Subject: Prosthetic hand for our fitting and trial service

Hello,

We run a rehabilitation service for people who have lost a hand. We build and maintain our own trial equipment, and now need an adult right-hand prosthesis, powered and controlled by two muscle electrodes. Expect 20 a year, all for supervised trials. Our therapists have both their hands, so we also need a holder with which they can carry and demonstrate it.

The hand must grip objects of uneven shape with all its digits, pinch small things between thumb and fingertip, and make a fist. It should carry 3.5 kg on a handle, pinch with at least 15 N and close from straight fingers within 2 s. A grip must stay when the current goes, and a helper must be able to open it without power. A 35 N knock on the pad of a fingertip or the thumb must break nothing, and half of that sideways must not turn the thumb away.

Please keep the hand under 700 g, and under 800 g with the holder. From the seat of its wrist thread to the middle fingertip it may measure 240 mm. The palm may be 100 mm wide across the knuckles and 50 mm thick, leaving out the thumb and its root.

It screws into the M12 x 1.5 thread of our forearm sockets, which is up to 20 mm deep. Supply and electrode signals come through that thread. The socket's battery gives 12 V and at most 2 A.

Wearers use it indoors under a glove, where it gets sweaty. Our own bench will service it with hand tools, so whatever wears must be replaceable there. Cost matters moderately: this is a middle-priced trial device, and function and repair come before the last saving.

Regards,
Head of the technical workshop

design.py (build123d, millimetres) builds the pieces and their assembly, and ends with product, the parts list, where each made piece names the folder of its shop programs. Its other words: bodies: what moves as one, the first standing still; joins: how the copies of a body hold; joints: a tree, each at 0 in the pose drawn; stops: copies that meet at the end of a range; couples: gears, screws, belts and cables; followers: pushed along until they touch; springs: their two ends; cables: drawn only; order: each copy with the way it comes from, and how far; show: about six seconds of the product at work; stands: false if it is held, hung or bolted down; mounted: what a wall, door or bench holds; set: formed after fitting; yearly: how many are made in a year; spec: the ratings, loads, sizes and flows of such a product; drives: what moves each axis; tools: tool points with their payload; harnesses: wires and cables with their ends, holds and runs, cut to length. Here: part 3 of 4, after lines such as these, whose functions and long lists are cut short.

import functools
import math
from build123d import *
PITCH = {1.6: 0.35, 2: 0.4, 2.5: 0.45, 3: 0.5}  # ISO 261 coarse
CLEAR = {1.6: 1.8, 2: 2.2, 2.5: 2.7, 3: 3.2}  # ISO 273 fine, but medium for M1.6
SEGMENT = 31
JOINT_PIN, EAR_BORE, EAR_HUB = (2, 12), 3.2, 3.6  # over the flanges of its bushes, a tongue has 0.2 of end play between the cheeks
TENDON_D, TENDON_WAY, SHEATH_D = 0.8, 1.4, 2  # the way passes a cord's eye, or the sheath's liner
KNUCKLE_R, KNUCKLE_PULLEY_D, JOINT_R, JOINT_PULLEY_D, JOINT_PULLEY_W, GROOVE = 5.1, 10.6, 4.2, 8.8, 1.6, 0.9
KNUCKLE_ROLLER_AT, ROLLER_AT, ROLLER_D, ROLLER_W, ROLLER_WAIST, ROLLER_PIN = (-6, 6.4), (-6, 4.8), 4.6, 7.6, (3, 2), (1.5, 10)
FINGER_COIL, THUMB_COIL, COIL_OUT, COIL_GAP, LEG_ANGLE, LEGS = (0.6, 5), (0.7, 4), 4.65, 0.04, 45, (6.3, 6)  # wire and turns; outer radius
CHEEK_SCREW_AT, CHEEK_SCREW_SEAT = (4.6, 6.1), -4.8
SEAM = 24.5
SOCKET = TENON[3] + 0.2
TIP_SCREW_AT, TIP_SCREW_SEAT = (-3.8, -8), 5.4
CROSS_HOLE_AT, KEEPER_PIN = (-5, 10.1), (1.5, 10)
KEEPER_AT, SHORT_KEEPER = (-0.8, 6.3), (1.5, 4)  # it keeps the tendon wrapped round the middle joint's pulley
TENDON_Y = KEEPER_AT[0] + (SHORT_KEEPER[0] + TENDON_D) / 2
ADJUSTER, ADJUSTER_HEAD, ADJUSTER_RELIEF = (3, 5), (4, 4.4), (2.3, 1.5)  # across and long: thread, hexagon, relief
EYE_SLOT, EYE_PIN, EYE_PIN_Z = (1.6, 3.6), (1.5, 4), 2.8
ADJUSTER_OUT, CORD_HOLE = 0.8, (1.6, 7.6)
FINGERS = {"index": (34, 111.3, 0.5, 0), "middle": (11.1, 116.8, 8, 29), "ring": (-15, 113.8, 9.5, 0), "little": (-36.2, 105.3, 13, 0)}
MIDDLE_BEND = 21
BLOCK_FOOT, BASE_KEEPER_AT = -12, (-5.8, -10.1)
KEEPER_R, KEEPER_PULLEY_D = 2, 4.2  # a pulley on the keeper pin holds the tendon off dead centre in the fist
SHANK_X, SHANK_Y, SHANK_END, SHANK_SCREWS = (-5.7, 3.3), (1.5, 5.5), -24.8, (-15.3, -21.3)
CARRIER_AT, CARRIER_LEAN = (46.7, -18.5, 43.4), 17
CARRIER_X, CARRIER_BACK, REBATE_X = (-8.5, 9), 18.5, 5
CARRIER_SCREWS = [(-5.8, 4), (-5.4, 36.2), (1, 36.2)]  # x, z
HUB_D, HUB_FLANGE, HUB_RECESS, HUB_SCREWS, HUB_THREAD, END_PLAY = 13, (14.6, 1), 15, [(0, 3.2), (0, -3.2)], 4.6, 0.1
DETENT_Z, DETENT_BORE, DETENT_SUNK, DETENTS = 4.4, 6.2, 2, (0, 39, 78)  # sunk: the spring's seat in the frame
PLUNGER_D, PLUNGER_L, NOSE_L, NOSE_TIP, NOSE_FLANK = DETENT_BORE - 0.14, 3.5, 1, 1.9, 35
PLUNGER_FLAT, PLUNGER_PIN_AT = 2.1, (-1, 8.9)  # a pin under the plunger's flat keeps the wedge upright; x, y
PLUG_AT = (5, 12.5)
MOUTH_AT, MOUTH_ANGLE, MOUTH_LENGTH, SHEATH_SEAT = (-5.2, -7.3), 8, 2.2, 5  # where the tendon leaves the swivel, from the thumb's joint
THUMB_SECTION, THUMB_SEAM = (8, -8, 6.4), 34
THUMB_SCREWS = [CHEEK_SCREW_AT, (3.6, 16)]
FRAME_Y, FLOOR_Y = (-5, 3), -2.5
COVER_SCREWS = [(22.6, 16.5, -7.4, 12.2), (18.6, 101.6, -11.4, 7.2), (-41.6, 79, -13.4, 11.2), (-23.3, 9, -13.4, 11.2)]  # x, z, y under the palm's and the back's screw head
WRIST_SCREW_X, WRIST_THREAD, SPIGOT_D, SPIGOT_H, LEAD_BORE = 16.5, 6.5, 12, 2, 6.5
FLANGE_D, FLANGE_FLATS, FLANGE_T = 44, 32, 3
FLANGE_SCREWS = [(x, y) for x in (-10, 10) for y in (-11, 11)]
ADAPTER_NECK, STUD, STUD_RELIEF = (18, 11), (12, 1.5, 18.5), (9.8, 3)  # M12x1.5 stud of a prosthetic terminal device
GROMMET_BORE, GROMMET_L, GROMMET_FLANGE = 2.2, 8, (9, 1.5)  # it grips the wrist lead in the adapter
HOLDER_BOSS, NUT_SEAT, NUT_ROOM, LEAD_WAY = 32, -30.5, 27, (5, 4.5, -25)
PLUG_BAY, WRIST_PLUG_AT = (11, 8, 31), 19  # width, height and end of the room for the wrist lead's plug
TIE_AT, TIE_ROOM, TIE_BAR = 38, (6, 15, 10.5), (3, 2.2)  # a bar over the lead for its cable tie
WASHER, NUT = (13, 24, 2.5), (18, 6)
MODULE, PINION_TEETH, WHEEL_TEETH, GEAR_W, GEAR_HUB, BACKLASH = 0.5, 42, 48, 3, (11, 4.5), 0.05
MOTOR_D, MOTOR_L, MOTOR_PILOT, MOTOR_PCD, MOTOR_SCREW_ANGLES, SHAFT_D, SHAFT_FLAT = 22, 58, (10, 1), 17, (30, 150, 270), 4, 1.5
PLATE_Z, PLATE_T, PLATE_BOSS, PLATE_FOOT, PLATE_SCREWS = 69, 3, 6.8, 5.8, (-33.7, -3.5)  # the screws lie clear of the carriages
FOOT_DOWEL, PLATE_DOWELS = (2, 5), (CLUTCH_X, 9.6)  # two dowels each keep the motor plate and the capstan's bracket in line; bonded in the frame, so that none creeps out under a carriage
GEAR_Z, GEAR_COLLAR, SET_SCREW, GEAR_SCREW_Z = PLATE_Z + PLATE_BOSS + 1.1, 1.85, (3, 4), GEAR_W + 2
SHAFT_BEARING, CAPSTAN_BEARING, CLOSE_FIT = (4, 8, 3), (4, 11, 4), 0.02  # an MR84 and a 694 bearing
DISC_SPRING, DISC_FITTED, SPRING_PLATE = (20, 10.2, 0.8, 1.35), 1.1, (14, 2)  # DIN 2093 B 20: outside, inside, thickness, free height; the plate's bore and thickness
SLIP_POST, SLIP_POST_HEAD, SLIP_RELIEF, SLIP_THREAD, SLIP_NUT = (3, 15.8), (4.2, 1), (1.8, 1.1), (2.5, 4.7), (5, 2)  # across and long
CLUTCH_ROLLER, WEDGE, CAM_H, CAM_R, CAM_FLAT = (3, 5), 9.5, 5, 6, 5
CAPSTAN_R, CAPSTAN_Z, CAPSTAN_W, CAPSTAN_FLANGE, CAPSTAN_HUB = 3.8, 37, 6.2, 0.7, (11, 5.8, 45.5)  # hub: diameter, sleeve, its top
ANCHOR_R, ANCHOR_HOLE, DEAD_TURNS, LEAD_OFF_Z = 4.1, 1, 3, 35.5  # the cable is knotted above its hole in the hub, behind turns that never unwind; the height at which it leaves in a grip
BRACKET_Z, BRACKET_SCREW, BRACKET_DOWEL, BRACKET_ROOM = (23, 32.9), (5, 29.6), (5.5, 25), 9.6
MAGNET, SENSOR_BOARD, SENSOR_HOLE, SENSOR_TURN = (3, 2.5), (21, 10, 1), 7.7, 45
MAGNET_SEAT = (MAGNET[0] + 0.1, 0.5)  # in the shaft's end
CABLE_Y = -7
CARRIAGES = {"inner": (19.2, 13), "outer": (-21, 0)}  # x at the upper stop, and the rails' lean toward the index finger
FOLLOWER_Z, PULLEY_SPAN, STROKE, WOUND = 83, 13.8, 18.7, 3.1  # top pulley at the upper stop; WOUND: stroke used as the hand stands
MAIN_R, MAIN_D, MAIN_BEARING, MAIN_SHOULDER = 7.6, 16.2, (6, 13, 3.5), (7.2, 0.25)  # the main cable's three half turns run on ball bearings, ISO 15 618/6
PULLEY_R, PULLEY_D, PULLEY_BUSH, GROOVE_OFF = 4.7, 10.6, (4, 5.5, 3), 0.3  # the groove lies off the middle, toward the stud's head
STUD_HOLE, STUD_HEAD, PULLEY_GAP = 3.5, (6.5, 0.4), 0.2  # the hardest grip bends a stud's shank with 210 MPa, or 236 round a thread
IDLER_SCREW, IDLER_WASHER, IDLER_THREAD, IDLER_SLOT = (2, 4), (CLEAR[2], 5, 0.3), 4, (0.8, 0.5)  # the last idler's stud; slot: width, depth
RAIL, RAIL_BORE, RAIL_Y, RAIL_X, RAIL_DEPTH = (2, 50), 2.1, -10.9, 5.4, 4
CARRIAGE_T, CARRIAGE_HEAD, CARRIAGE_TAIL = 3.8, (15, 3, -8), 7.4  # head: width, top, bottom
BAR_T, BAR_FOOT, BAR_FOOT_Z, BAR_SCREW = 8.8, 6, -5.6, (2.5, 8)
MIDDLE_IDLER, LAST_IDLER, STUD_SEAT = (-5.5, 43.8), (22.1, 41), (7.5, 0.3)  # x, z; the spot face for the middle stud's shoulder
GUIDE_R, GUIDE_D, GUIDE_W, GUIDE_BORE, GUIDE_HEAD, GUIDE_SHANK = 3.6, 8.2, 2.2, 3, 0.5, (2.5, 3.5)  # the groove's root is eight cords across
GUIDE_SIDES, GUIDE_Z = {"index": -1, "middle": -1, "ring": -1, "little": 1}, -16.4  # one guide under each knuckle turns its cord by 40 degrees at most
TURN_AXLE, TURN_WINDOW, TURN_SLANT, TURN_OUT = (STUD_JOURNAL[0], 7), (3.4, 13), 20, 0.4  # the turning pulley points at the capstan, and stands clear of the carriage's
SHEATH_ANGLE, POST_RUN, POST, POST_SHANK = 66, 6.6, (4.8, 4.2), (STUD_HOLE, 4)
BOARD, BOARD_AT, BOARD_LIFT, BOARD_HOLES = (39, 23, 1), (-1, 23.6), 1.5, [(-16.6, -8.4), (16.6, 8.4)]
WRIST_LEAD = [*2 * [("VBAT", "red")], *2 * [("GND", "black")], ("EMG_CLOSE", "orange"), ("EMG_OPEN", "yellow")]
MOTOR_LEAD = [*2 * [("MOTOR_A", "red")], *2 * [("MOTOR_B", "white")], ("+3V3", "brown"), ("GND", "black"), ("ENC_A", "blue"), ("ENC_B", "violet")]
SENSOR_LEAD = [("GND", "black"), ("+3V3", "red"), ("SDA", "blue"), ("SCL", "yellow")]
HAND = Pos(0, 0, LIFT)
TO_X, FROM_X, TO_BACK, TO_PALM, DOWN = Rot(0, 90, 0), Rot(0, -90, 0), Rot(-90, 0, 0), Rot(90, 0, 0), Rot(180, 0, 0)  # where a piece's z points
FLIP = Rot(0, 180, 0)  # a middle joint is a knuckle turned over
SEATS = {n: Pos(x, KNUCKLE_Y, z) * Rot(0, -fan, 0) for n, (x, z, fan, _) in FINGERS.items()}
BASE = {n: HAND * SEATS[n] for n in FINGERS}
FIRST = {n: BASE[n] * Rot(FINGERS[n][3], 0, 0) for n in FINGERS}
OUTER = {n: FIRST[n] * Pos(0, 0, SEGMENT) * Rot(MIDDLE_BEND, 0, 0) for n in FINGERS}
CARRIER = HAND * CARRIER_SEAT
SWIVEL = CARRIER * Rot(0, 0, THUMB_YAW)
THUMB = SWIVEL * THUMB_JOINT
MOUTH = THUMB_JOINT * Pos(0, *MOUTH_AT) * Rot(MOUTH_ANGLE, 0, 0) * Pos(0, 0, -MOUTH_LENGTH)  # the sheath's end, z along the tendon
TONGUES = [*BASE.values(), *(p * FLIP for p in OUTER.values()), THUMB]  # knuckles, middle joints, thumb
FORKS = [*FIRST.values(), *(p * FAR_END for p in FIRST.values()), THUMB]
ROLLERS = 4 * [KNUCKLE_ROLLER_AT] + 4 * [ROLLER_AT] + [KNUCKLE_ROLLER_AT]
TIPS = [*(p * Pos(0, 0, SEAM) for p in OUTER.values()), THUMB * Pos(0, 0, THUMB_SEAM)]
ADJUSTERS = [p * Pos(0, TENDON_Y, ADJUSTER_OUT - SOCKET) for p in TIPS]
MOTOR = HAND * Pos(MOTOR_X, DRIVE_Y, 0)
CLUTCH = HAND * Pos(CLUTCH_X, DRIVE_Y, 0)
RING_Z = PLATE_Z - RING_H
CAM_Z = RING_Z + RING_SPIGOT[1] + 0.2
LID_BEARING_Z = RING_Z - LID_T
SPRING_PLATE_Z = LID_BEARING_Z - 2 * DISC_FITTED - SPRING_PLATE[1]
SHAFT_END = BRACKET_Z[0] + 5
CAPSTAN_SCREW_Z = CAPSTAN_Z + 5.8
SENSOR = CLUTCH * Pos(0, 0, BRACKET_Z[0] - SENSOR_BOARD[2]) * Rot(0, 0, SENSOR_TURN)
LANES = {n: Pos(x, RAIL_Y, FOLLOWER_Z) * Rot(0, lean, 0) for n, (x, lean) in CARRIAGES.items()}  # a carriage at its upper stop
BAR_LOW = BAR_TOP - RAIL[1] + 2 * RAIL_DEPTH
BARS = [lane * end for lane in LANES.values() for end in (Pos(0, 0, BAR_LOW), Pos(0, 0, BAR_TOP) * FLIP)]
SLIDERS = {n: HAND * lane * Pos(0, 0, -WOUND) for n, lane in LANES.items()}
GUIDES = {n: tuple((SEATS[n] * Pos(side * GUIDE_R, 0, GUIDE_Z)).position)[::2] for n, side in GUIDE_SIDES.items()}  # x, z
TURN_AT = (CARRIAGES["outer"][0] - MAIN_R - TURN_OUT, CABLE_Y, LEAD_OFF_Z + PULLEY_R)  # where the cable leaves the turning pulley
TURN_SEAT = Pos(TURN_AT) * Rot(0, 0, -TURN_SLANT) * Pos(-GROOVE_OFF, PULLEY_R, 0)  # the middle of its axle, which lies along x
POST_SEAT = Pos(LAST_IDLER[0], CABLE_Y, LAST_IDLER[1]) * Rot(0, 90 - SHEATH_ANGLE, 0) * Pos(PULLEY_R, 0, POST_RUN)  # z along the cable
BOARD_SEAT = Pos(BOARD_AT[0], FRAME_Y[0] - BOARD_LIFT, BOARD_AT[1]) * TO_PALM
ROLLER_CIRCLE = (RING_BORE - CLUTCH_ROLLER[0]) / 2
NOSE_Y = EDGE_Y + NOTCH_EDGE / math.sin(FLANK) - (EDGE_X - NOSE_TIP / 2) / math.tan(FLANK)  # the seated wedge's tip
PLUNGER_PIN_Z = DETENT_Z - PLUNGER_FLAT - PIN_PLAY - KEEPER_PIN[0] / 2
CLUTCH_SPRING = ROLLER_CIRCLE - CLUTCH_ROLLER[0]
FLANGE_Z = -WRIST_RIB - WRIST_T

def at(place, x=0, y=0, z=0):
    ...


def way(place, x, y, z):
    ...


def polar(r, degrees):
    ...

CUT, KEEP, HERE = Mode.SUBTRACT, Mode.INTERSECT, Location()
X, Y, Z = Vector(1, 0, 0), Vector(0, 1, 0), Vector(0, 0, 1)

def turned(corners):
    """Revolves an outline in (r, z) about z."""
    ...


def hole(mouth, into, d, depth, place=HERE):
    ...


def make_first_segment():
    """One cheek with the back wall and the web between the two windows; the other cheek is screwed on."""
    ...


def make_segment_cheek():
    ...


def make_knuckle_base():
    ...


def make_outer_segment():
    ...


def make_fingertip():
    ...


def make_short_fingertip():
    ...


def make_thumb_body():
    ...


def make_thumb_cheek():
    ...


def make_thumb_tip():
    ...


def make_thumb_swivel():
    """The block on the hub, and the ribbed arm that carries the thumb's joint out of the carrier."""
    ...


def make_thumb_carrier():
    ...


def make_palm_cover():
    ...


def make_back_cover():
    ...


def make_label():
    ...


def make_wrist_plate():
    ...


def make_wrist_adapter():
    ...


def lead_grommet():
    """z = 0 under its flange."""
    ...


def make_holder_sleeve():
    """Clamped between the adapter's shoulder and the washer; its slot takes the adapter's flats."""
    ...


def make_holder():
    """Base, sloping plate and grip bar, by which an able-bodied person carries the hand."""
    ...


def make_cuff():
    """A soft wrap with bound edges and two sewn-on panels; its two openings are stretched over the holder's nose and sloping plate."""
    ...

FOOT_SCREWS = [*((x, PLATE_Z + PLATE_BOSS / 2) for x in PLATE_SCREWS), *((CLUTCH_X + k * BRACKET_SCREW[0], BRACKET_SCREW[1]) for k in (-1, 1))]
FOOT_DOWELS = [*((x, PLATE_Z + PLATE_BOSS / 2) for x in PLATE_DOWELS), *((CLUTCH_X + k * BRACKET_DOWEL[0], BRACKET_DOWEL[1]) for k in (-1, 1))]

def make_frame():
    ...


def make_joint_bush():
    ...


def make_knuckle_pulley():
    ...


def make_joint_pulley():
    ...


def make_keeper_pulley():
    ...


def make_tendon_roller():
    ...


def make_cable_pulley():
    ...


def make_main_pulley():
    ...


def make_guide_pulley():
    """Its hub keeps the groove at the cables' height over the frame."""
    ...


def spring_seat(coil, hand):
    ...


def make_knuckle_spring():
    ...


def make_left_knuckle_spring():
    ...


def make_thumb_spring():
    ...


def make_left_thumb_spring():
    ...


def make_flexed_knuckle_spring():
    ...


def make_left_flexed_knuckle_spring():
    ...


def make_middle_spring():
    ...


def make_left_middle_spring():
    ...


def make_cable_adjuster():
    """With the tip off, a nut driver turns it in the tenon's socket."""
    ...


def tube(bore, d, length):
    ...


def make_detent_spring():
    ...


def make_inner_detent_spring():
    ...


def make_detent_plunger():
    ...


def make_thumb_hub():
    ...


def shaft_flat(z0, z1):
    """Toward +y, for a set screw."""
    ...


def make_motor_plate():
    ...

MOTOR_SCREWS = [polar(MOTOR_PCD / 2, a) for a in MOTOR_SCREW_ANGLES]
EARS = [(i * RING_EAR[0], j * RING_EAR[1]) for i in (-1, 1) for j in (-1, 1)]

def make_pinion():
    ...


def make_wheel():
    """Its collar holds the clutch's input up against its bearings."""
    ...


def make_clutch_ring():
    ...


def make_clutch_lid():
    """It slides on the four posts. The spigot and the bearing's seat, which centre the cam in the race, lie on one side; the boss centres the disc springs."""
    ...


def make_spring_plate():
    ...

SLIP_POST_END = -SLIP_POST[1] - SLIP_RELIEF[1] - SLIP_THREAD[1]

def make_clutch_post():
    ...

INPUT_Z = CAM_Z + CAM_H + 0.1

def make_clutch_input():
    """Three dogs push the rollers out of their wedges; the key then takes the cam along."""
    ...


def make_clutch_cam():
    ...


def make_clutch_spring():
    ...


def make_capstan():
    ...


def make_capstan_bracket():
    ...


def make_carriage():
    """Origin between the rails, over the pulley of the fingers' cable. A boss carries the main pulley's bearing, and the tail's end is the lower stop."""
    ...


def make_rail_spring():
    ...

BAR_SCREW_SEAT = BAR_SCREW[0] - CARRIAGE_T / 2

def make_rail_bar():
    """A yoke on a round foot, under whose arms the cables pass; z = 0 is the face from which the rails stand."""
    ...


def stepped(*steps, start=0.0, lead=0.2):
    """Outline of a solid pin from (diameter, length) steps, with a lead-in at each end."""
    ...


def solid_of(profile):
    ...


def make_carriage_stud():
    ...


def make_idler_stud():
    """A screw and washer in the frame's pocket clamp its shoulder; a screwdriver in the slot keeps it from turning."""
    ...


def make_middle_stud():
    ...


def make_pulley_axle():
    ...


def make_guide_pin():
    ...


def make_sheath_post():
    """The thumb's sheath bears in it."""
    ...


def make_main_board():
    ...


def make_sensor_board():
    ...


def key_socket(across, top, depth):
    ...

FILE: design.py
@functools.cache
def screw(kind, d, length):
    r, lead = d / 2, 0.12 * d
    cap, key = {1.6: (1.5, 1.5), 2: (1.9, 1.5), 2.5: (2.25, 1.5), 3: (2.75, 2)}[d]
    head, top, depth = {"cap": ([(r, 0), (cap, 0), (cap, 0.9 * d), (cap - 0.07 * d, d)], d, 0.55 * d), "sunk": ([(r, -0.62 * d), (1.12 * d, 0)], 0, 0.45 * d),
                        "button": ([(r, 0), (0.94 * d, 0), (0.94 * d, 0.2), (0.75 * d, 0.38 * d, 1.5), (0.4 * d, 0.56 * d)], 0.56 * d, 0.4 * d), "set": ([(r, 0)], 0, 0.52 * d)}[kind]
    with BuildPart() as p:
        turned([(0, -length), (r - lead, -length), (r, lead - length), *head, (0, top)])
        key_socket({("set", 3): 1.5, ("sunk", 2): 1.3}.get((kind, d), key), top, depth)
    return p.part


@functools.cache
def dowel(d, length):
    return solid_of(stepped((d, length), lead=d / 10))


@functools.cache
def rings(bore, d, width):
    """Inner and outer ring of a ball bearing."""
    step = (d - bore) * 0.325
    return tube(bore, bore + step, width), tube(bore + 1.25 * step, d, width)


@functools.cache
def nut(d, across, height):
    with BuildPart() as p:
        with BuildSketch():
            RegularPolygon(across / 2, 6, major_radius=False)
            Circle(d / 2, mode=CUT)
        extrude(amount=height)
    return p.part


def disc_spring():
    """At its free height; z = 0 on its inner rim."""
    outside, inside, thick, height = DISC_SPRING
    return solid_of([(inside / 2, 0), (outside / 2, height - thick), (outside / 2, height), (inside / 2, thick)])


def gearmotor():
    """Gearhead, motor and encoder cap; z = 0 on the mounting face."""
    r, (pilot, high) = MOTOR_D / 2, MOTOR_PILOT
    with BuildPart() as p:
        turned([(0, -MOTOR_L), (7.5, -MOTOR_L), (7.5, 1.4 - MOTOR_L), (r - 0.5, 1.4 - MOTOR_L), (r, 1.9 - MOTOR_L), (r, -25.2), (r - 0.4, -24.8), (r, -24.4), (r, 0), (pilot / 2, 0), (pilot / 2, high),
                (SHAFT_D / 2 + 0.02, high), (SHAFT_D / 2 + 0.02, -6), (0, -6)])
        for x, y in MOTOR_SCREWS:
            hole((x, y, 0), -Z, 2, 4)
    return p.part


def motor_shaft():
    with BuildPart() as p:
        turned(stepped((SHAFT_D, 17), start=-5.95, lead=0.3))
        shaft_flat(2.5, 12)
    return p.part


# Copies

ON_FRAME = lambda x, z, y=FRAME_Y[0]: HAND * Pos(x, y, z) * TO_PALM
STUDS = [*(p * Pos(0, CARRIAGE_T / 2, 0) * TO_BACK for p in SLIDERS.values()), ON_FRAME(*LAST_IDLER)]
MAIN_SEATS = [p * Pos(0, 0, MAIN_SHOULDER[1]) for p in (*(p * Pos(0, CARRIAGE_T / 2, -PULLEY_SPAN) * TO_BACK for p in SLIDERS.values()), ON_FRAME(*MIDDLE_IDLER))]
TURN = HAND * TURN_SEAT * TO_X
PULLEYS = [*(p * Pos(0, 0, PULLEY_GAP + PULLEY_BUSH[2] / 2) for p in STUDS), TURN]
SHAFT_SEATS = [CLUTCH * Pos(0, 0, z) for z in (PLATE_Z + SHAFT_BEARING[2], PLATE_Z, LID_BEARING_Z)]
BRACKET_SEAT = CLUTCH * Pos(0, 0, BRACKET_Z[1] - CAPSTAN_BEARING[2])
PINION = MOTOR * Pos(0, 0, GEAR_Z + GEAR_W) * FLIP
WHEEL_TURN = Rot(0, 0, 180 / WHEEL_TEETH)
ROTOR = CLUTCH * WHEEL_TURN
WHEEL = ROTOR * Pos(0, 0, GEAR_Z)
HUB_SCREW = Pos(0, SHAFT_FLAT + SET_SCREW[1], GEAR_SCREW_Z) * TO_BACK
BENDS = [*(f[3] for f in FINGERS.values()), *4 * [MIDDLE_BEND], 0]
COILS = 8 * [FINGER_COIL] + [THUMB_COIL]
SPRINGS = {hand: [p * spring_seat(coil, hand) for p, coil in zip(TONGUES, COILS)] for hand in (1, -1)}
RAILS = [(n, HAND * lane * Pos(x, 0, BAR_LOW)) for n, lane in LANES.items() for x in (-RAIL_X, RAIL_X)]
DETENT_SEAT = CARRIER * Pos(0, CARRIER_BACK + DETENT_SUNK, DETENT_Z) * TO_PALM
PLUNGER = CARRIER * Pos(0, NOSE_Y + NOSE_L, DETENT_Z)
ACROSS = lambda place, y, z, length: place * Pos(-length / 2, y, z) * TO_X
GROMMET = HAND * Pos(0, 0, FLANGE_Z + SPIGOT_H)

if __name__ == "__main__":
    one = functools.cache(lambda make: make())
    spacer = tube(CLEAR[2], 4, BOARD_LIFT)
    assembly = Compound(children=[
        HAND * make_frame(),  # Frame-1
        HAND * make_palm_cover(),  # Palm cover-1
        HAND * make_back_cover(),  # Back cover-1
        HAND * make_label(),  # Label-1
        *[HAND * Pos(x, y, z) * turn * screw("button", 2.5, 12) for x, z, *seats in COVER_SCREWS[2:] for y, turn in zip(seats, (TO_PALM, TO_BACK))],  # Long cover screw
        ON_FRAME(*COVER_SCREWS[1][:3]) * screw("button", 2.5, 10),  # Upper palm screw-1
        HAND * Pos(COVER_SCREWS[1][0], COVER_SCREWS[1][3], COVER_SCREWS[1][1]) * TO_BACK * screw("button", 2.5, 8),  # Upper back screw-1
        ON_FRAME(*COVER_SCREWS[0][:3]) * screw("button", 2.5, 6),  # Lower palm screw-1
        HAND * Pos(COVER_SCREWS[0][0], COVER_SCREWS[0][3], COVER_SCREWS[0][1]) * TO_BACK * screw("cap", 2.5, 12),  # Lower back screw-1
        HAND * make_wrist_plate(),  # Wrist plate-1
        *[HAND * Pos(x, sum(FRAME_Y) / 2, FLANGE_Z) * DOWN * screw("sunk", 3, 12) for x in (-WRIST_SCREW_X, WRIST_SCREW_X)],  # Wrist screw
        HAND * Pos(0, 0, FLANGE_Z) * make_wrist_adapter(),  # Wrist adapter-1
        *[HAND * Pos(x, y, FLANGE_Z - FLANGE_T) * DOWN * screw("sunk", 3, 8) for x, y in FLANGE_SCREWS],  # Adapter screw
        GROMMET * lead_grommet(),  # Lead grommet-1
        HAND * make_holder(),  # Holder-1
        HAND * make_holder_sleeve(),  # Holder sleeve-1
        HAND * Pos(0, 0, NUT_SEAT) * DOWN * tube(*WASHER),  # Wrist washer-1
        HAND * Pos(0, 0, NUT_SEAT - WASHER[2]) * DOWN * nut(STUD[0], *NUT),  # Wrist nut-1
        HAND * make_cuff(),  # Cuff-1

        *[p * one(make_knuckle_base) for p in BASE.values()],  # Knuckle base
        *[p * Pos(0, SHANK_Y[1], z) * TO_BACK * screw("sunk", 2.5, 8) for p in BASE.values() for z in SHANK_SCREWS],  # Base screw
        *[p * one(make_first_segment) for p in FIRST.values()],  # First segment
        *[p * one(make_segment_cheek) for p in FIRST.values()],  # Segment cheek
        *[p * Pos(CHEEK_SCREW_SEAT, CHEEK_SCREW_AT[0], z) * FROM_X * screw("cap", 1.6, 12) for p in FIRST.values() for z in (CHEEK_SCREW_AT[1], SEGMENT - CHEEK_SCREW_AT[1])],  # Cheek screw
        *[THUMB * Pos(-CHEEK_SCREW_SEAT, y, z) * TO_X * screw("cap", 1.6, 5) for y, z in THUMB_SCREWS],  # Short cheek screw
        *[p * one(make_outer_segment) for p in OUTER.values()],  # Outer segment
        *[p * one(make_fingertip) for p in TIPS[:3]],  # Fingertip
        TIPS[3] * make_short_fingertip(),  # Short fingertip-1
        *[p * Pos(TIP_SCREW_SEAT, *TIP_SCREW_AT) * TO_X * screw("cap", 1.6, 8) for p in TIPS],  # Tip screw
        *[ACROSS(p, 0, 0, JOINT_PIN[1]) * dowel(*JOINT_PIN) for p in FORKS],  # Joint pin
        *[p * turn * Pos(0, 0, EAR_HUB) * one(make_joint_bush) for p in TONGUES for turn in (TO_X, FROM_X)],  # Joint bush
        *[p * TO_X * one(make_knuckle_pulley) for p in (*FORKS[:4], THUMB)],  # Knuckle pulley
        *[p * TO_X * one(make_joint_pulley) for p in FORKS[4:8]],  # Joint pulley
        *[ACROSS(p, *roller, ROLLER_PIN[1]) * dowel(*ROLLER_PIN) for p, roller in zip(FORKS, ROLLERS)],  # Roller pin
        *[p * Pos(0, *roller) * TO_X * one(make_tendon_roller) for p, roller in zip(FORKS, ROLLERS)],  # Tendon roller
        *[ACROSS(p, *BASE_KEEPER_AT, KEEPER_PIN[1]) * dowel(*KEEPER_PIN) for p in BASE.values()],  # Keeper pin
        *[p * Pos(0, *BASE_KEEPER_AT) * TO_X * one(make_keeper_pulley) for p in BASE.values()],  # Keeper pulley
        *[ACROSS(p, *KEEPER_AT, SHORT_KEEPER[1]) * dowel(*SHORT_KEEPER) for p in OUTER.values()],  # Short keeper pin
        *[p * one(make_knuckle_spring) for p, bend in zip(SPRINGS[1][:4], BENDS) if not bend],  # Knuckle spring
        *[p * one(make_left_knuckle_spring) for p, bend in zip(SPRINGS[-1][:4], BENDS) if not bend],  # Left knuckle spring
        SPRINGS[1][1] * make_flexed_knuckle_spring(),  # Flexed knuckle spring-1
        SPRINGS[-1][1] * make_left_flexed_knuckle_spring(),  # Left flexed knuckle spring-1
        *[p * one(make_middle_spring) for p in SPRINGS[1][4:8]],  # Middle spring
        *[p * one(make_left_middle_spring) for p in SPRINGS[-1][4:8]],  # Left middle spring
        SPRINGS[1][8] * make_thumb_spring(),  # Thumb spring-1
        SPRINGS[-1][8] * make_left_thumb_spring(),  # Left thumb spring-1
        *[p * one(make_cable_adjuster) for p in ADJUSTERS],  # Cable adjuster
        *[p * Pos(0, -EYE_PIN[1] / 2, EYE_PIN_Z) * TO_BACK * dowel(*EYE_PIN) for p in ADJUSTERS],  # Eye pin

        CARRIER * make_thumb_carrier(),  # Thumb carrier-1
        *[CARRIER * Pos(x, FRAME_Y[1] - CARRIER_AT[1], z) * TO_BACK * screw("sunk", 2.5, 8) for x, z in CARRIER_SCREWS],  # Carrier screw
        CARRIER * Pos(*PLUG_AT, 0) * DOWN * screw("button", 2.5, 4),  # Grease screw-1
        SWIVEL * make_thumb_hub(),  # Thumb hub-1
        *[SWIVEL * Pos(x, y, 0) * DOWN * screw("sunk", 2, 12) for x, y in HUB_SCREWS],  # Hub screw
        PLUNGER * TO_PALM * make_detent_plunger(),  # Detent plunger-1
        ACROSS(CARRIER * Pos(*PLUNGER_PIN_AT, 0), 0, PLUNGER_PIN_Z, KEEPER_PIN[1]) * dowel(*KEEPER_PIN),  # Plunger pin-1
        DETENT_SEAT * make_detent_spring(),  # Detent spring-1
        DETENT_SEAT * make_inner_detent_spring(),  # Inner detent spring-1
        SWIVEL * make_thumb_swivel(),  # Thumb swivel-1
        THUMB * make_thumb_body(),  # Thumb body-1
        THUMB * make_thumb_cheek(),  # Thumb cheek-1
        TIPS[4] * make_thumb_tip(),  # Thumb tip-1

        HAND * make_motor_plate(),  # Motor plate-1
        *[ON_FRAME(x, z) * screw("sunk", 2.5, 6) for x, z in FOOT_SCREWS],  # Foot screw
        *[HAND * Pos(x, FRAME_Y[0], z) * TO_BACK * dowel(*FOOT_DOWEL) for x, z in FOOT_DOWELS],  # Foot dowel
        MOTOR * Pos(0, 0, PLATE_Z) * gearmotor(),  # Gearmotor-1
        MOTOR * Pos(0, 0, PLATE_Z) * motor_shaft(),  # Gearmotor shaft-1
        *[MOTOR * Pos(x, y, PLATE_Z + PLATE_T) * screw("sunk", 2, 6) for x, y in MOTOR_SCREWS],  # Motor screw
        PINION * make_pinion(),  # Pinion-1
        WHEEL * make_wheel(),  # Wheel-1
        *[p * screw("set", *SET_SCREW) for p in (PINION * HUB_SCREW, WHEEL * HUB_SCREW, ROTOR * Pos(0, SHAFT_FLAT + SET_SCREW[1], CAPSTAN_SCREW_Z) * TO_BACK)],  # Set screw
        CLUTCH * Pos(0, 0, RING_Z) * make_clutch_ring(),  # Clutch ring-1
        CLUTCH * Pos(0, 0, RING_Z) * make_clutch_lid(),  # Clutch lid-1
        *[CLUTCH * Pos(x, y, PLATE_Z + PLATE_T) * one(make_clutch_post) for x, y in EARS],  # Clutch post
        *[CLUTCH * Pos(0, 0, LID_BEARING_Z - DISC_FITTED) * turn * one(disc_spring) for turn in (HERE, DOWN)],  # Disc spring
        CLUTCH * Pos(0, 0, SPRING_PLATE_Z) * make_spring_plate(),  # Spring plate-1
        *[CLUTCH * Pos(x, y, SPRING_PLATE_Z) * DOWN * nut(SLIP_THREAD[0], *SLIP_NUT) for x, y in EARS],  # Clutch nut
        ROTOR * Pos(0, 0, INPUT_Z) * make_clutch_input(),  # Clutch input-1
        ROTOR * Pos(0, 0, CAM_Z) * make_clutch_cam(),  # Clutch cam-1
        *[ROTOR * Pos(*polar(ROLLER_CIRCLE, 30 + 60 * k), CAM_Z) * dowel(*CLUTCH_ROLLER) for k in range(6)],  # Clutch roller
        *[ROTOR * Rot(0, 0, 60 + 120 * k) * Pos(polar(ROLLER_CIRCLE, 30)[0], -CLUTCH_SPRING / 2, CAM_Z + CAM_H / 2) * TO_BACK * one(make_clutch_spring) for k in range(3)],  # Clutch spring
        *[p * rings(*SHAFT_BEARING)[0] for p in SHAFT_SEATS],  # Shaft bearing inner ring
        *[p * rings(*SHAFT_BEARING)[1] for p in SHAFT_SEATS],  # Shaft bearing outer ring
        ROTOR * Pos(0, 0, CAPSTAN_Z) * make_capstan(),  # Capstan-1
        BRACKET_SEAT * rings(*CAPSTAN_BEARING)[0],  # Capstan bearing inner ring-1
        BRACKET_SEAT * rings(*CAPSTAN_BEARING)[1],  # Capstan bearing outer ring-1
        CLUTCH * make_capstan_bracket(),  # Capstan bracket-1
        CLUTCH * Pos(0, 0, SHAFT_END + MAGNET_SEAT[1] - MAGNET[1]) * solid_of(stepped(MAGNET, lead=0.15)),  # Magnet-1

        *[p * one(make_carriage) for p in SLIDERS.values()],  # Carriage
        *[HAND * p * one(make_rail_bar) for p in BARS],  # Rail bar
        *[HAND * p * Pos(0, BAR_SCREW_SEAT, BAR_FOOT_Z) * TO_PALM * screw("cap", *BAR_SCREW) for p in BARS],  # Bar screw
        *[p * Pos(0, 0, -RAIL_DEPTH) * dowel(*RAIL) for _, p in RAILS],  # Rail
        *[p * one(make_rail_spring) for _, p in RAILS],  # Rail spring
        *[p * one(make_carriage_stud) for p in STUDS[:2]],  # Carriage stud
        STUDS[2] * make_idler_stud(),  # Idler stud-1
        HAND * Pos(LAST_IDLER[0], FLOOR_Y, LAST_IDLER[1]) * TO_BACK * tube(*IDLER_WASHER),  # Idler washer-1
        HAND * Pos(LAST_IDLER[0], FLOOR_Y + IDLER_WASHER[2], LAST_IDLER[1]) * TO_BACK * screw("cap", *IDLER_SCREW),  # Idler screw-1
        ON_FRAME(*MIDDLE_IDLER, FRAME_Y[0] + STUD_SEAT[1]) * make_middle_stud(),  # Middle stud-1
        *[p * rings(*MAIN_BEARING)[0] for p in MAIN_SEATS],  # Main bearing inner ring
        *[p * rings(*MAIN_BEARING)[1] for p in MAIN_SEATS],  # Main bearing outer ring
        *[p * Pos(0, 0, MAIN_BEARING[2] / 2) * one(make_main_pulley) for p in MAIN_SEATS],  # Main pulley
        TURN * Pos(0, 0, -TURN_AXLE[1] / 2) * make_pulley_axle(),  # Pulley axle-1
        *[p * Pos(0, 0, -PULLEY_BUSH[2] / 2) * tube(*PULLEY_BUSH) for p in PULLEYS],  # Pulley bearing
        *[p * Pos(0, 0, GROOVE_OFF) * one(make_cable_pulley) for p in PULLEYS],  # Cable pulley
        *[ON_FRAME(x, z) * one(make_guide_pin) for x, z in GUIDES.values()],  # Guide pin
        *[ON_FRAME(x, z, CABLE_Y) * one(make_guide_pulley) for x, z in GUIDES.values()],  # Guide pulley
        HAND * POST_SEAT * Pos(0, FRAME_Y[0] - CABLE_Y, 0) * TO_PALM * make_sheath_post(),  # Sheath post-1

        HAND * BOARD_SEAT * make_main_board(),  # Main board-1
        *[HAND * BOARD_SEAT * Pos(u, v, -BOARD_LIFT) * spacer for u, v in BOARD_HOLES],  # Board spacer
        *[HAND * BOARD_SEAT * Pos(u, v, BOARD[2]) * screw("cap", 2, 5) for u, v in BOARD_HOLES],  # Board screw
        SENSOR * make_sensor_board(),  # Sensor board-1
        *[SENSOR * Pos(k * SENSOR_HOLE, 0, 0) * DOWN * screw("cap", 2, 4) for k in (-1, 1)],  # Sensor screw
    ])


# Motion

FINGER_FLEX, FIST, KEY_GRIP = 90, 87, 60  # a finger joint's range; its bend when the index finger lies on the carrier; the thumb's when it lies on that finger
PULL = {"inner": 13.5, "outer": 15.1}  # the carriages' travel from the hand as it stands to the fist; a finger's whole range takes 16.5 of tendon
THUMB_PULL, PAYLOAD = 6.3, 3.5
CAPSTAN_TURN = math.degrees((2 * sum(PULL.values()) + THUMB_PULL) / CAPSTAN_R)
CLOSED = round(CAPSTAN_TURN * WHEEL_TEETH / PINION_TEETH)  # degrees of the gearmotor's shaft from the hand as it stands to the fist
WIND = -CLOSED * PINION_TEETH / WHEEL_TEETH
PINCH = round(0.55 * CLOSED)  # the index finger's tip meets the opposed thumb
PULLED_BY = {"index": "inner", "middle": "inner", "ring": "outer", "little": "outer"}
# The nine joints of the digits: name, the tongue's body, the fork's body
HINGES = [*((f"{n} knuckle", "frame", f"{n} first") for n in FINGERS), *((f"{n} middle joint", f"{n} outer", f"{n} first") for n in FINGERS), ("thumb joint", "thumb swivel", "thumb")]
TONGUE_COPIES = [*(f"{kind}-{k}" for kind in ("Knuckle base", "Outer segment") for k in (1, 2, 3, 4)), "Thumb swivel-1"]
FORK_COPIES = [*(f"First segment-{k}" for k in 2 * (1, 2, 3, 4)), "Thumb body-1"]
RIGHT_SPRINGS = ["Knuckle spring-1", "Flexed knuckle spring-1", "Knuckle spring-2", "Knuckle spring-3", *(f"Middle spring-{k}" for k in (1, 2, 3, 4)), "Thumb spring-1"]
SPRING_COPIES = {1: RIGHT_SPRINGS, -1: [f"Left {copy.lower()}" for copy in RIGHT_SPRINGS]}
PULLEY_COPIES = [*(f"{kind} pulley-{k}" for kind in ("Knuckle", "Joint") for k in (1, 2, 3, 4)), "Knuckle pulley-5"]
STUD_COPIES = ["Carriage stud-1", "Carriage stud-2", "Idler stud-1", "Middle stud-1"]


def copies(kinds, *numbers):
    return [f"{kind}-{k}" for kind in kinds.split(", ") for k in numbers or [1]]


def pair(k):
    return 2 * k - 1, 2 * k


def fork_parts(j):
    return copies("Joint pin, Roller pin, Tendon roller", j) + [PULLEY_COPIES[j - 1]]


def joint(name, kind, on, moves, place, axis, span, **more):
    return {"name": name, "type": kind, "on": on, "moves": moves, "at": at(place), "axis": way(place, *axis), **({"range": span} if span else {}), **more}


# Cables: pre-stretched braided polyethylene cord of 1000 N, made to length with spliced eyes of 800 N, and renewed at each service
# The thumb's sheath is wound steel with a PTFE liner, on a radius of 16 with the thumb opposed and 13 with it turned out

ROLLER_Y = ROLLER_AT[0] + (ROLLER_WAIST[0] + TENDON_D) / 2
EYE_Z = ADJUSTER_OUT - SOCKET + EYE_PIN_Z - EYE_PIN[0] / 2  # from the seam


def led(body, place, point, heading):
    return [body, at(place, *point), way(place, *heading)]


def reeved(*wheels):
    """A cable's way over the frame, round (body, x, z, radius); a positive radius keeps the wheel on the cable's left."""
    headings = [math.degrees(math.atan2(b[2] - a[2], b[1] - a[1]) - math.asin((b[3] - a[3]) / math.dist(a[1:3], b[1:3]))) for a, b in zip(wheels, wheels[1:])]
    points = []
    for (body, x, z, r), enters, leaves in zip(wheels[1:], headings, headings[1:]):
        wrap = (leaves - enters) % math.copysign(360, r)
        steps = round(abs(wrap) / 60)
        for k in range(steps + 1):
            u, v = polar(1, enters + wrap * (k / steps if steps else 0.5))
            points.append(led(body, HAND, (x + r * v, CABLE_Y, z - r * u), (u, 0, v)))
    return points


def tendon(n, sense):
    """From the knuckle base past the two rollers and round the middle joint's pulley to the eye under the tip, or the other way."""
    first, outer, bend = (f"{n} first", FIRST[n]), (f"{n} outer", OUTER[n]), FINGERS[n][3]
    # y, z, and degrees from z toward the back; a bent knuckle lifts the tendon off its pulley, to a longer lever
    stations = [("frame", BASE[n], BASE_KEEPER_AT[0] + KEEPER_R, BASE_KEEPER_AT[1], 0), *([] if bend else [("frame", BASE[n], -KNUCKLE_R, 0, 0)]),
                (*first, ROLLER_Y, KNUCKLE_ROLLER_AT[1], 0), (*first, ROLLER_Y, SEGMENT - ROLLER_AT[1], 0), *((*outer, *polar(JOINT_R, 180 - a), a) for a in (0, 45)),
                (*outer, *map(sum, zip(KEEPER_AT, polar(TENDON_Y - KEEPER_AT[0], -45))), 45), (*outer, TENDON_Y, KEEPER_AT[1], 0), (*outer, TENDON_Y, SEAM + EYE_Z, 0)]
    return [led(body, place, (0, y, z), (0, *polar(sense, 90 - a))) for body, place, y, z, a in stations[::sense]]


def carried(side, below, radius):
    return f"{side} carriage", *at(LANES[side], z=-WOUND - below)[::2], -radius


def follower_cable(first, last):
    mouth = lambda n: ("frame", *at(SEATS[n], z=BLOCK_FOOT)[::2], 0)
    guide = lambda n, sense: ("frame", *GUIDES[n], -sense * GUIDE_SIDES[n] * GUIDE_R)
    return tendon(first, -1) + reeved(mouth(first), guide(first, -1), carried(PULLED_BY[first], 0, PULLEY_R), guide(last, 1), mouth(last)) + tendon(last, 1)


MAIN_WHEELS = [carried("outer", PULLEY_SPAN, MAIN_R), ("frame", *MIDDLE_IDLER, MAIN_R), carried("inner", PULLEY_SPAN, MAIN_R), ("frame", *LAST_IDLER, PULLEY_R)]
SHEATH = [*(led("frame", HAND * POST_SEAT, (0, 0, z), (0, 0, 1)) for z in (0, POST[0] / 2)),
          led("frame", CARRIER, (-8.4, 9.3, 14.5), (0.7, -0.44, 0.56)), led("frame", CARRIER, (-2.7, 3.9, 19.1), (0.53, -0.71, 0.46)),
          *(led("thumb swivel", SWIVEL * MOUTH, (0, 0, z), (0, 0, 1)) for z in (-SHEATH_SEAT, 0))]
DRUM_TOP, FIRST_TURN = CAPSTAN_Z + (CAPSTAN_W - TENDON_D) / 2, -60  # the height and the angle at which the cable meets the drum
MAIN_CABLE = [*(led("capstan", ROTOR, (0, -ANCHOR_R, z), (0, 0, -1)) for z in (CAPSTAN_HUB[2], DRUM_TOP + TENDON_D)),
              *(led("frame", CLUTCH * Rot(0, 0, a - TURN_SLANT), (CAPSTAN_R, 0, DRUM_TOP - TENDON_D * (a - FIRST_TURN) / 360), (0, 1, 0)) for a in range(FIRST_TURN, 360 * DEAD_TURNS + 181, 60)),
              led("frame", HAND * TURN_SEAT, (GROOVE_OFF, 0, -PULLEY_R), (0, -1, 0)), led("frame", HAND, TURN_AT, (0, 0, 1)),
              *reeved(("frame", *TURN_AT[::2], 0), *MAIN_WHEELS, ("frame", *at(POST_SEAT)[::2], 0)), *SHEATH,
              *(led("thumb", THUMB, (0, y, z), (0, 0, 1)) for y, z in ((-KNUCKLE_R, 0), (ROLLER_Y, KNUCKLE_ROLLER_AT[1]), (TENDON_Y, THUMB_SEAM - SOCKET - CORD_HOLE[1]), (TENDON_Y, THUMB_SEAM + EYE_Z)))]


def wires(lead, start, end, size, amps):
    return [[net, f"{start}.{pin}", f"{end}.{pin}", f"{size} {colour}", amps if pin < 5 else 0.02] for pin, (net, colour) in enumerate(lead, 1)]


def socket(ref):
    return {"board": "Main board-1", "ref": ref}


CHANNEL = Rot(0, 0, LEAD_WAY[2]) * Pos(0, 0, LEAD_WAY[1] - 1.4)
WRIST_PLUG = "PicoBlade 6"

HARNESSES = [
    {"name": "Motor lead", "after": "Board screw-1",
     "ends": {"board": socket("J2"), "motor": {"on": "Gearmotor-1", "by": "lead", "at": at(MOTOR, 3.5, 0, PLATE_Z - MOTOR_L), "out": [0, 0, -1], "row": [1, 0, 0], "pitch": 1}},
     "runs": [["board", 31, at(HAND, 8, 0, 1.5), "motor"]], "wires": wires(MOTOR_LEAD, "board", "motor", "AWG28 PTFE", 0.35)},
    {"name": "Sensor lead", "after": "Board screw-1",
     "ends": {"board": socket("J3"), "sensor": {"board": "Sensor board-1", "ref": "J1"}},
     "runs": [["board", 42, at(HAND, -9, -2, 3), at(HAND, -14, 7.5, 6), "sensor"]], "wires": wires(SENSOR_LEAD, "board", "sensor", "AWG30 PTFE", 0.02)},
    # The hand's lead ends in a keyed plug that passes an M12 thread: it turns with the hand as that is screwed on, and is then plugged to the arm's lead.
    {"name": "Wrist lead", "after": "Board screw-1",
     "ends": {"board": socket("J1") | {"fitted_in_place": True},
              "arm": {"by": WRIST_PLUG, "at": at(CHANNEL, WRIST_PLUG_AT), "out": way(CHANNEL, -1, 0, 0), "row": way(CHANNEL, 0, 1, 0), "mates": "Arm lead.hand", "after": "Wrist nut-1"}},
     "holds": {"grommet": {"by": "Lead grommet-1", "at": at(GROMMET, z=-GROMMET_L / 2), "along": [0, 0, -1]}},
     "runs": [["board", 24, "grommet", 52, at(HAND, z=NUT_SEAT), "arm"]], "wires": wires(WRIST_LEAD, "board", "arm", "AWG28 PTFE", 0.35)},
    {"name": "Arm lead", "after": "Wrist nut-1",
     "ends": {"hand": {"by": WRIST_PLUG, "at": at(CHANNEL, WRIST_PLUG_AT), "out": way(CHANNEL, 1, 0, 0), "row": way(CHANNEL, 0, 1, 0), "mates": "Wrist lead.arm"},
              "socket": {"by": "open", "at": at(CHANNEL, 54), "out": way(CHANNEL, -1, 0, 0)}},
     "holds": {"channel": {"tie": "Holder-1", "at": at(CHANNEL, TIE_AT), "along": way(CHANNEL, 1, 0, 0)}},
     "runs": [["hand", 18, "channel", 17, "socket"]], "wires": wires(WRIST_LEAD, "hand", "socket", "AWG28 PTFE", 0.35)},
]


# Order of assembly

LEFT, RIGHT, PALM, BEHIND, BELOW, ABOVE = (-1, 0, 0), (1, 0, 0), (0, -1, 0), (0, 1, 0), (0, 0, -1), (0, 0, 1)


def put(names, side=None, place=HAND, travel=30):
    return {"put": names, "from": way(place, *side), "travel": travel} if side else {"put": names}


def group(name, *steps):
    return {"group": name, "steps": list(steps)}


def tongue_steps(j):
    place = TONGUES[j - 1]
    return [*(put(copies("Joint bush", k), side, place, 6) for k, side in zip(pair(j), (RIGHT, LEFT))), put([PULLEY_COPIES[j - 1]], ABOVE, place, 14)]


def tip_steps(k):
    """The tendon's eye is drawn through the adjuster and pinned; the tip goes on once its slack is taken up."""
    return [group(f"adjuster {k}", put(copies("Cable adjuster", k)), put(copies("Eye pin", k), PALM, TIPS[k - 1], 8)),
            put([f"@adjuster {k}"], ABOVE, TIPS[k - 1]), put([TIP_COPIES[k - 1]], ABOVE, TIPS[k - 1]), put(copies("Tip screw", k), RIGHT, TIPS[k - 1], 12)]


def finger_steps(k, n):
    """Each spring is wound up in its open cheek and left behind its lug. A pair's cable starts in the middle or little finger; its other end is pinned once it is threaded."""
    first = FIRST[n]
    springs = lambda hand: [SPRING_COPIES[hand][k - 1], SPRING_COPIES[-hand][k + 3]]
    return [group(f"{n} base", put(copies("Knuckle base", k)), *tongue_steps(k), put(copies("Keeper pulley", k), PALM, BASE[n], 8), put(copies("Keeper pin", k), RIGHT, first)),
            group(f"{n} end", put(copies("Outer segment", k)), put(copies("Short keeper pin", k), RIGHT, first), *tongue_steps(k + 4)),
            group(f"{n} cheek", put(copies("Segment cheek", k)), put(springs(1), LEFT, first)),
            group(f"{n} finger", put(copies("First segment", k)), put(springs(-1), RIGHT, first), put(copies("Joint pin, Roller pin", k, k + 4), RIGHT, first),
                  put(copies("Tendon roller", k, k + 4), RIGHT, first), put([f"@{n} end"], RIGHT, first), put([f"@{n} base"], RIGHT, first),
                  put([f"@{n} cheek"], RIGHT, first), put(copies("Cheek screw", *pair(k)), LEFT, first), *(tip_steps(k) if n in ("middle", "little") else [])),
            put([f"@{n} finger"], ABOVE, BASE[n], 40), put(copies("Base screw", *pair(k)), BEHIND)]


def lane_steps(k, n):
    lane, (low, top) = LANES[n], pair(k)
    return [group(f"{n} carriage", put(copies("Carriage", k)), put([f"@pulley {k}"], BEHIND), put([f"@main pulley {k}"], BEHIND)),
            group(f"{n} slide", put(copies("Rail bar", low)), put(copies("Rail", low, top), ABOVE, lane), put(copies("Rail spring", low, top), ABOVE, lane, 60),
                  put([f"@{n} carriage"], ABOVE, lane, 40), put(copies("Rail bar", top), ABOVE, lane)),
            put([f"@{n} slide"], PALM), put(copies("Bar screw", low, top), PALM)]


TIP_COPIES = copies("Fingertip", 1, 2, 3) + copies("Short fingertip, Thumb tip")
SHAFT_RINGS, MAIN_RINGS = (f"{kind} bearing inner ring, {kind} bearing outer ring" for kind in ("Shaft", "Main"))
ORDER = [
    put(copies("Frame")), put(copies("Sheath post"), PALM), put(copies("Guide pulley", 1, 2, 3, 4), PALM), put(copies("Guide pin", 1, 2, 3, 4), PALM),
    *(group(f"pulley {k}", put(copies("Cable pulley", k)), put(copies("Pulley bearing", k), ABOVE, place), put([STUD_COPIES[k - 1]], ABOVE, place)) for k, place in enumerate(PULLEYS[:3], 1)),
    group("turning pulley", put(copies("Cable pulley", 4)), put(copies("Pulley bearing", 4), ABOVE, TURN), put(copies("Pulley axle"), ABOVE, TURN)), put(["@turning pulley"], PALM, TURN_SEAT),
    *(group(f"main pulley {k}", put(copies("Main pulley", k)), put(copies(MAIN_RINGS, k), ABOVE, place)) for k, place in enumerate(MAIN_SEATS, 1)),
    put(["@pulley 3"], PALM), put(copies("Idler washer"), BEHIND), put(copies("Idler screw"), BEHIND), put(copies("Middle stud"), PALM), put(["@main pulley 3"], PALM), put(copies("Foot dowel", 1, 2, 3, 4), BEHIND),
    group("clutch lid", put(copies("Clutch lid")), put(copies(SHAFT_RINGS, 3), ABOVE)),
    group("bracket", put(copies("Capstan bracket")), put(copies("Capstan bearing inner ring, Capstan bearing outer ring"), ABOVE), put(copies("Sensor board"), BELOW), put(copies("Sensor screw", 1, 2), BELOW)),
    group("drive", put(copies("Motor plate")), put(copies("Clutch post", 1, 2, 3, 4), ABOVE),
          put(copies(SHAFT_RINGS, 1), BELOW), put(copies(SHAFT_RINGS, 2), BELOW), put(copies("Clutch input"), BELOW), put(copies("Clutch ring"), BELOW),
          put(copies("Clutch cam"), BELOW), put(copies("Clutch roller", *range(1, 7)), BELOW, travel=45), put(copies("Clutch spring", 1, 2, 3), BELOW, travel=45), put(["@clutch lid"], BELOW, travel=45),
          *(put([copy], BELOW, travel=45) for copy in copies("Disc spring", 1, 2) + copies("Spring plate")), put(copies("Clutch nut", 1, 2, 3, 4), BELOW),
          put(copies("Capstan"), BELOW, travel=40), put(copies("Set screw", 3), BEHIND, ROTOR),
          put(copies("Magnet"), BELOW), put(["@bracket"], BELOW),
          put(copies("Gearmotor, Gearmotor shaft"), BELOW, travel=70), put(copies("Motor screw", 1, 2, 3), ABOVE), put(copies("Pinion"), ABOVE), put(copies("Set screw", 1), BEHIND),
          put(copies("Wheel"), ABOVE), put(copies("Set screw", 2), BEHIND, ROTOR)),
    put(["@drive"], BEHIND, travel=40), put(copies("Foot screw", 1, 2, 3, 4), PALM),
    *(step for k, n in enumerate(LANES, 1) for step in lane_steps(k, n)),
    *(step for k, n in enumerate(FINGERS, 1) for step in finger_steps(k, n)),
    group("thumb arm", put(copies("Thumb swivel")), *tongue_steps(9)),
    group("thumb cheek", put(copies("Thumb cheek")), put([SPRING_COPIES[1][8]], LEFT, THUMB)),
    group("thumb", put(copies("Thumb body")), put([SPRING_COPIES[-1][8]], RIGHT, THUMB), put(copies("Joint pin, Roller pin", 9), RIGHT, THUMB), put(copies("Tendon roller", 9), RIGHT, THUMB),
          put(["@thumb arm"], RIGHT, THUMB), put(["@thumb cheek"], RIGHT, THUMB), put(copies("Short cheek screw", 1, 2), RIGHT, THUMB)),
    group("thumb module", put(copies("Thumb carrier")), put(copies("Plunger pin"), LEFT, CARRIER), put(["@thumb"], PALM, CARRIER),
          put(copies("Thumb hub"), BELOW, CARRIER), put(copies("Hub screw", 1, 2), BELOW, CARRIER),
          *(put(copies(kind), BEHIND, CARRIER) for kind in ("Detent plunger", "Detent spring", "Inner detent spring")), put(copies("Grease screw"), BELOW, CARRIER)),
    put(["@thumb module"], PALM, travel=60), put(copies("Carrier screw", 1, 2, 3), BEHIND), *tip_steps(3), *tip_steps(1), *tip_steps(5),
    put(copies("Wrist plate"), BELOW), put(copies("Wrist screw", 1, 2), BELOW),
    group("adapter", put(copies("Wrist adapter")), put(copies("Lead grommet"), ABOVE)), put(["@adapter"], BELOW), put(copies("Adapter screw", 1, 2, 3, 4), BELOW),
    put(copies("Board spacer", 1, 2), PALM), put(copies("Main board"), PALM), put(copies("Board screw", 1, 2), PALM),
    put(copies("Palm cover"), PALM), put(copies("Back cover"), BEHIND), put(copies("Upper palm screw, Lower palm screw") + copies("Long cover screw", 1, 3), PALM, travel=16),
    put(copies("Upper back screw, Lower back screw") + copies("Long cover screw", 2, 4), BEHIND), put(copies("Label"), PALM, travel=10),
    group("holder", put(copies("Holder")), put(copies("Holder sleeve"), ABOVE)),
    put(copies("Cuff"), BELOW, travel=60), put(["@holder"], BELOW, travel=90), put(copies("Wrist washer"), BELOW), put(copies("Wrist nut"), BELOW),
]


# Product

ALLOY, STAINLESS, BRASS, SPRING_WIRE = "aluminium 7075-T6", "stainless steel 303", "brass C360", "spring steel"
MADE = {
    (ALLOY, "aluminium"): "Frame, Wrist plate, Knuckle base, First segment, Segment cheek, Outer segment, Fingertip, Short fingertip, Thumb carrier, Thumb swivel, Thumb body, Thumb cheek, Thumb tip, "
                          "Motor plate, Clutch lid, Spring plate, Capstan, Capstan bracket, Rail bar, Cable pulley, Main pulley, Holder sleeve",
    (ALLOY, "gold"): "Wrist adapter",
    (STAINLESS, "stainless steel"): "Tendon roller, Pulley axle, Sheath post, Cable adjuster, Clutch post",
    ("stainless steel 304", "stainless steel"): "Carriage stud, Idler stud, Middle stud, "  # lightly drawn bar, +C700: it yields at 350 MPa or more, and can be riveted
                                                "Knuckle spring, Flexed knuckle spring, Middle spring, Thumb spring, Left knuckle spring, Left flexed knuckle spring, Left middle spring, Left thumb spring",  # spring-hard wire
    ("alloy steel 42CrMo4", "blackened steel"): "Guide pin, Pinion, Wheel",  # as sold, 30 HRC
    ("stainless steel 420", "stainless steel"): "Thumb hub, Detent plunger",
    ("stainless steel 316", "stainless steel"): "Clutch input",
    ("bearing steel 100Cr6", "steel"): "Clutch ring, Clutch cam",
    ("phosphor bronze", "bronze"): "Joint bush",
    (BRASS, "brass"): "Knuckle pulley, Joint pulley, Keeper pulley, Guide pulley, Carriage",
    (SPRING_WIRE, "zinc steel"): "Detent spring, Inner detent spring, Clutch spring, Rail spring",
    ("PA12", "#e6ecec plastic"): "Palm cover, Back cover",
    ("PA12", "#ece6dc plastic"): "Holder",
    ("FR4", "green plastic"): "Main board, Sensor board",
}
DARK = {"Long cover screw": "ISO7380 M2.5x12", "Upper palm screw": "ISO7380 M2.5x10", "Upper back screw": "ISO7380 M2.5x8", "Lower palm screw": "ISO7380 M2.5x6",
        "Lower back screw": "ISO4762 M2.5x12", "Grease screw": "ISO7380 M2.5x4"}
STANDARD = {"Wrist screw": "ISO10642 M3x12", "Adapter screw": "ISO10642 M3x8", "Base screw": "ISO10642 M2.5x8", "Carrier screw": "ISO10642 M2.5x8", "Foot screw": "ISO10642 M2.5x6",
            "Hub screw": "ISO10642 M2x12", "Motor screw": "ISO10642 M2x6", "Cheek screw": "ISO4762 M1.6x12", "Tip screw": "ISO4762 M1.6x8", "Bar screw": "ISO4762 M2.5x8", "Clutch nut": "ISO4032 M2.5",
            "Board screw": "ISO4762 M2x5", "Sensor screw": "ISO4762 M2x4", "Short cheek screw": "ISO4762 M1.6x5", "Set screw": "ISO4026 M3x4", "Wrist nut": "ISO4035 M12x1.5", "Wrist washer": "ISO7089 M12",
            "Foot dowel": "ISO2338 2x5", "Idler screw": "ISO4762 M2x4", "Idler washer": "ISO7089 M2"}
STAINLESS_PINS = {"Keeper pin": KEEPER_PIN, "Short keeper pin": SHORT_KEEPER, "Plunger pin": KEEPER_PIN}
GEARMOTOR = "DC gear motor 22 mm, 12 V, 1.6 A stalled, 7200 rpm, 53:1 gearhead for 0.93 N m briefly, with encoder"
BOUGHT = {
    "Gearmotor": {"bought": GEARMOTOR, "material": "steel", "finish": "stainless steel", "grams": 103, "threads": [{"male": False, "d": 2, "pitch": PITCH[2], "from": [x, y, 0], "to": [x, y, -4]} for x, y in MOTOR_SCREWS]},
    "Gearmotor shaft": {"bought": GEARMOTOR, "material": "steel", "finish": "steel", "grams": 2},
    **{f"{kind} bearing {ring} ring": {"bought": f"ball bearing {size}", "material": "steel", "finish": "steel"}
       for kind, size in (("Shaft", "MR84ZZ 4x8x3"), ("Capstan", "694ZZ 4x11x4"), ("Main", "618/6 6x13x3.5")) for ring in ("inner", "outer")},
    **{name: {"bought": "hardened and ground stainless pin {} h6 x {}".format(*size), "material": "stainless steel 420", "finish": "stainless steel"}
       for name, size in (("Joint pin", JOINT_PIN), ("Roller pin", ROLLER_PIN), ("Eye pin", EYE_PIN), ("Rail", RAIL))},
    "Disc spring": {"bought": "disc spring DIN 2093 B 20x10.2x0.8", "material": SPRING_WIRE, "finish": "blackened steel", "flexible": True},
    "Magnet": {"bought": "neodymium magnet 3x2.5, magnetised across its diameter", "material": "steel", "finish": "nickel"},
    "Clutch roller": {"bought": "hardened and ground cylindrical roller DIN 5402 3x5", "material": "bearing steel 100Cr6", "finish": "steel"},
    "Pulley bearing": {"bought": "wrapped steel bush with PTFE lining ISO 3547 4x5.5x3", "material": "steel", "finish": "zinc steel"},
    "Lead grommet": {"bought": "flanged rubber strain-relief grommet 2.2x6.5x8", "material": "rubber", "finish": "black rubber"},
    "Board spacer": {"bought": "nylon spacer 2.2x4x1.5", "material": "PA6", "finish": "white plastic"},
    "Label": {"bought": "self-adhesive polyester label 26x75", "material": "PET", "finish": "#d3e0de plastic", "flexible": True},
    "Cuff": {"bought": "neoprene wrist wrap with hook-and-loop closure", "material": "foam", "finish": "black rubber"},
}
THREADS = {"Wrist adapter": {"male": True, "d": STUD[0], "pitch": STUD[1], "from": [0, 0, -FLANGE_T - ADAPTER_NECK[1] - STUD_RELIEF[1]], "to": [0, 0, -FLANGE_T - ADAPTER_NECK[1] - STUD[2]]},
           "Cable adjuster": {"male": True, "d": ADJUSTER[0], "pitch": PITCH[ADJUSTER[0]], "from": [0, 0, -ADJUSTER_RELIEF[1]], "to": [0, 0, -ADJUSTER[1]]},
           "Clutch post": {"male": True, "d": SLIP_THREAD[0], "pitch": PITCH[SLIP_THREAD[0]], "from": [0, 0, SLIP_POST_END + SLIP_THREAD[1]], "to": [0, 0, SLIP_POST_END]},
           **{name: {"male": False, "d": ADJUSTER[0], "pitch": PITCH[ADJUSTER[0]], "from": [0, TENDON_Y, seam - SOCKET], "to": [0, TENDON_Y, seam - SOCKET - ADJUSTER[1]]}
              for name, seam in (("Outer segment", SEAM), ("Thumb body", THUMB_SEAM))}}

product = {
    "name": "Prosthetic hand prototype, right",
    "yearly": 20,
    "pieces": {
        **{name: {"folder": name.lower().replace(" ", "_"), "material": material, "finish": finish, **({"threads": [THREADS[name]]} if name in THREADS else {}), **({"set": True} if name in ("Carriage stud", "Middle stud") else {})}
           for (material, finish), names in MADE.items() for name in names.split(", ")},
        **{name: {"bought": size} for name, size in STANDARD.items()},
        **{name: {"bought": size, "finish": "blackened steel"} for name, size in DARK.items()},
        **{name: {"bought": "ISO2338 {}x{}".format(*size), "material": STAINLESS, "finish": "stainless steel"} for name, size in STAINLESS_PINS.items()},
        **BOUGHT,
    },
    "bodies": {
        "frame": copies("Frame"),
        "motor shaft": copies("Gearmotor shaft, Pinion, Set screw"),
        "capstan": copies("Capstan, Wheel, Clutch input, Clutch cam, Magnet") + copies("Set screw", 2, 3) + copies("Clutch roller", *range(1, 7)) + copies("Clutch spring", 1, 2, 3) + copies("Shaft bearing inner ring", 1, 2, 3) + copies("Capstan bearing inner ring"),
        **{f"{n} carriage": copies(f"Carriage, Carriage stud, Pulley bearing, Cable pulley, Main pulley, {MAIN_RINGS}", k) for k, n in enumerate(CARRIAGES, 1)},
        **{f"{n} first": copies("First segment, Segment cheek", k) + copies("Cheek screw", *pair(k)) + fork_parts(k) + fork_parts(k + 4) for k, n in enumerate(FINGERS, 1)},
        **{f"{n} outer": copies("Outer segment, Tip screw, Cable adjuster, Eye pin, Short keeper pin", k) + [TIP_COPIES[k - 1]] + copies("Joint bush", *pair(k + 4)) for k, n in enumerate(FINGERS, 1)},
        "thumb swivel": copies("Thumb swivel, Thumb hub") + copies("Hub screw", 1, 2) + copies("Joint bush", *pair(9)),
        "thumb": copies("Thumb body, Thumb cheek, Thumb tip") + copies("Short cheek screw", 1, 2) + copies("Tip screw, Cable adjuster, Eye pin", 5) + fork_parts(9),
        "detent plunger": copies("Detent plunger"),
    },
    # Glue on a round seat is retaining compound of about 8 N/mm2, which hand tools can undo; it is wicked in at the ends of the keeper pins; the holder's sleeve is set in epoxy. Joint pins, roller pins and rails are shut in.
    "joins": [
        *([f"Joint bush-{k}", tongue_copy, "glue"] for j, tongue_copy in enumerate(TONGUE_COPIES, 1) for k in pair(j)),
        *([pin, tongue_copy, "glue"] for pin, tongue_copy in zip(copies("Keeper pin, Short keeper pin", 1, 2, 3, 4), TONGUE_COPIES)),
        *([f"Shaft bearing outer ring-{k}", f"{seat}-1", "glue"] for k, seat in enumerate(("Motor plate", "Motor plate", "Clutch lid"), 1)),
        ["Capstan bearing outer ring-1", "Capstan bracket-1", "glue"],
        *([copy, plate, "stake"] for copy, plate in zip(copies("Carriage stud", 1, 2) + copies("Middle stud"), copies("Carriage", 1, 2) + copies("Frame"))),
        *([f"Pulley bearing-{k}", f"Cable pulley-{k}", "press"] for k in (1, 2, 3, 4)),
        *([f"Main bearing inner ring-{k}", journal, "glue"] for k, journal in enumerate(copies("Carriage", 1, 2) + copies("Middle stud"), 1)),
        *([f"Main bearing outer ring-{k}", f"Main pulley-{k}", "glue"] for k in (1, 2, 3)),
        *([post, "Motor plate-1", "glue"] for post in copies("Clutch post", 1, 2, 3, 4)),
        *([pin, "Frame-1", "glue"] for pin in copies("Foot dowel", 1, 2, 3, 4)),
        *([f"Eye pin-{k}", f"Cable adjuster-{k}", "glue"] for k in range(1, 6)), ["Plunger pin-1", "Thumb carrier-1", "glue"],
        *([pin, "Frame-1", "glue"] for pin in copies("Guide pin", 1, 2, 3, 4) + copies("Sheath post, Pulley axle")),
        ["Magnet-1", "Clutch cam-1", "glue"], ["Label-1", "Palm cover-1", "glue"], ["Holder sleeve-1", "Holder-1", "glue"], ["Lead grommet-1", "Wrist adapter-1", "press"],
        ["Cuff-1", "Holder-1", "clamp"],  # drawn tight and shut by hook and loop
    ],
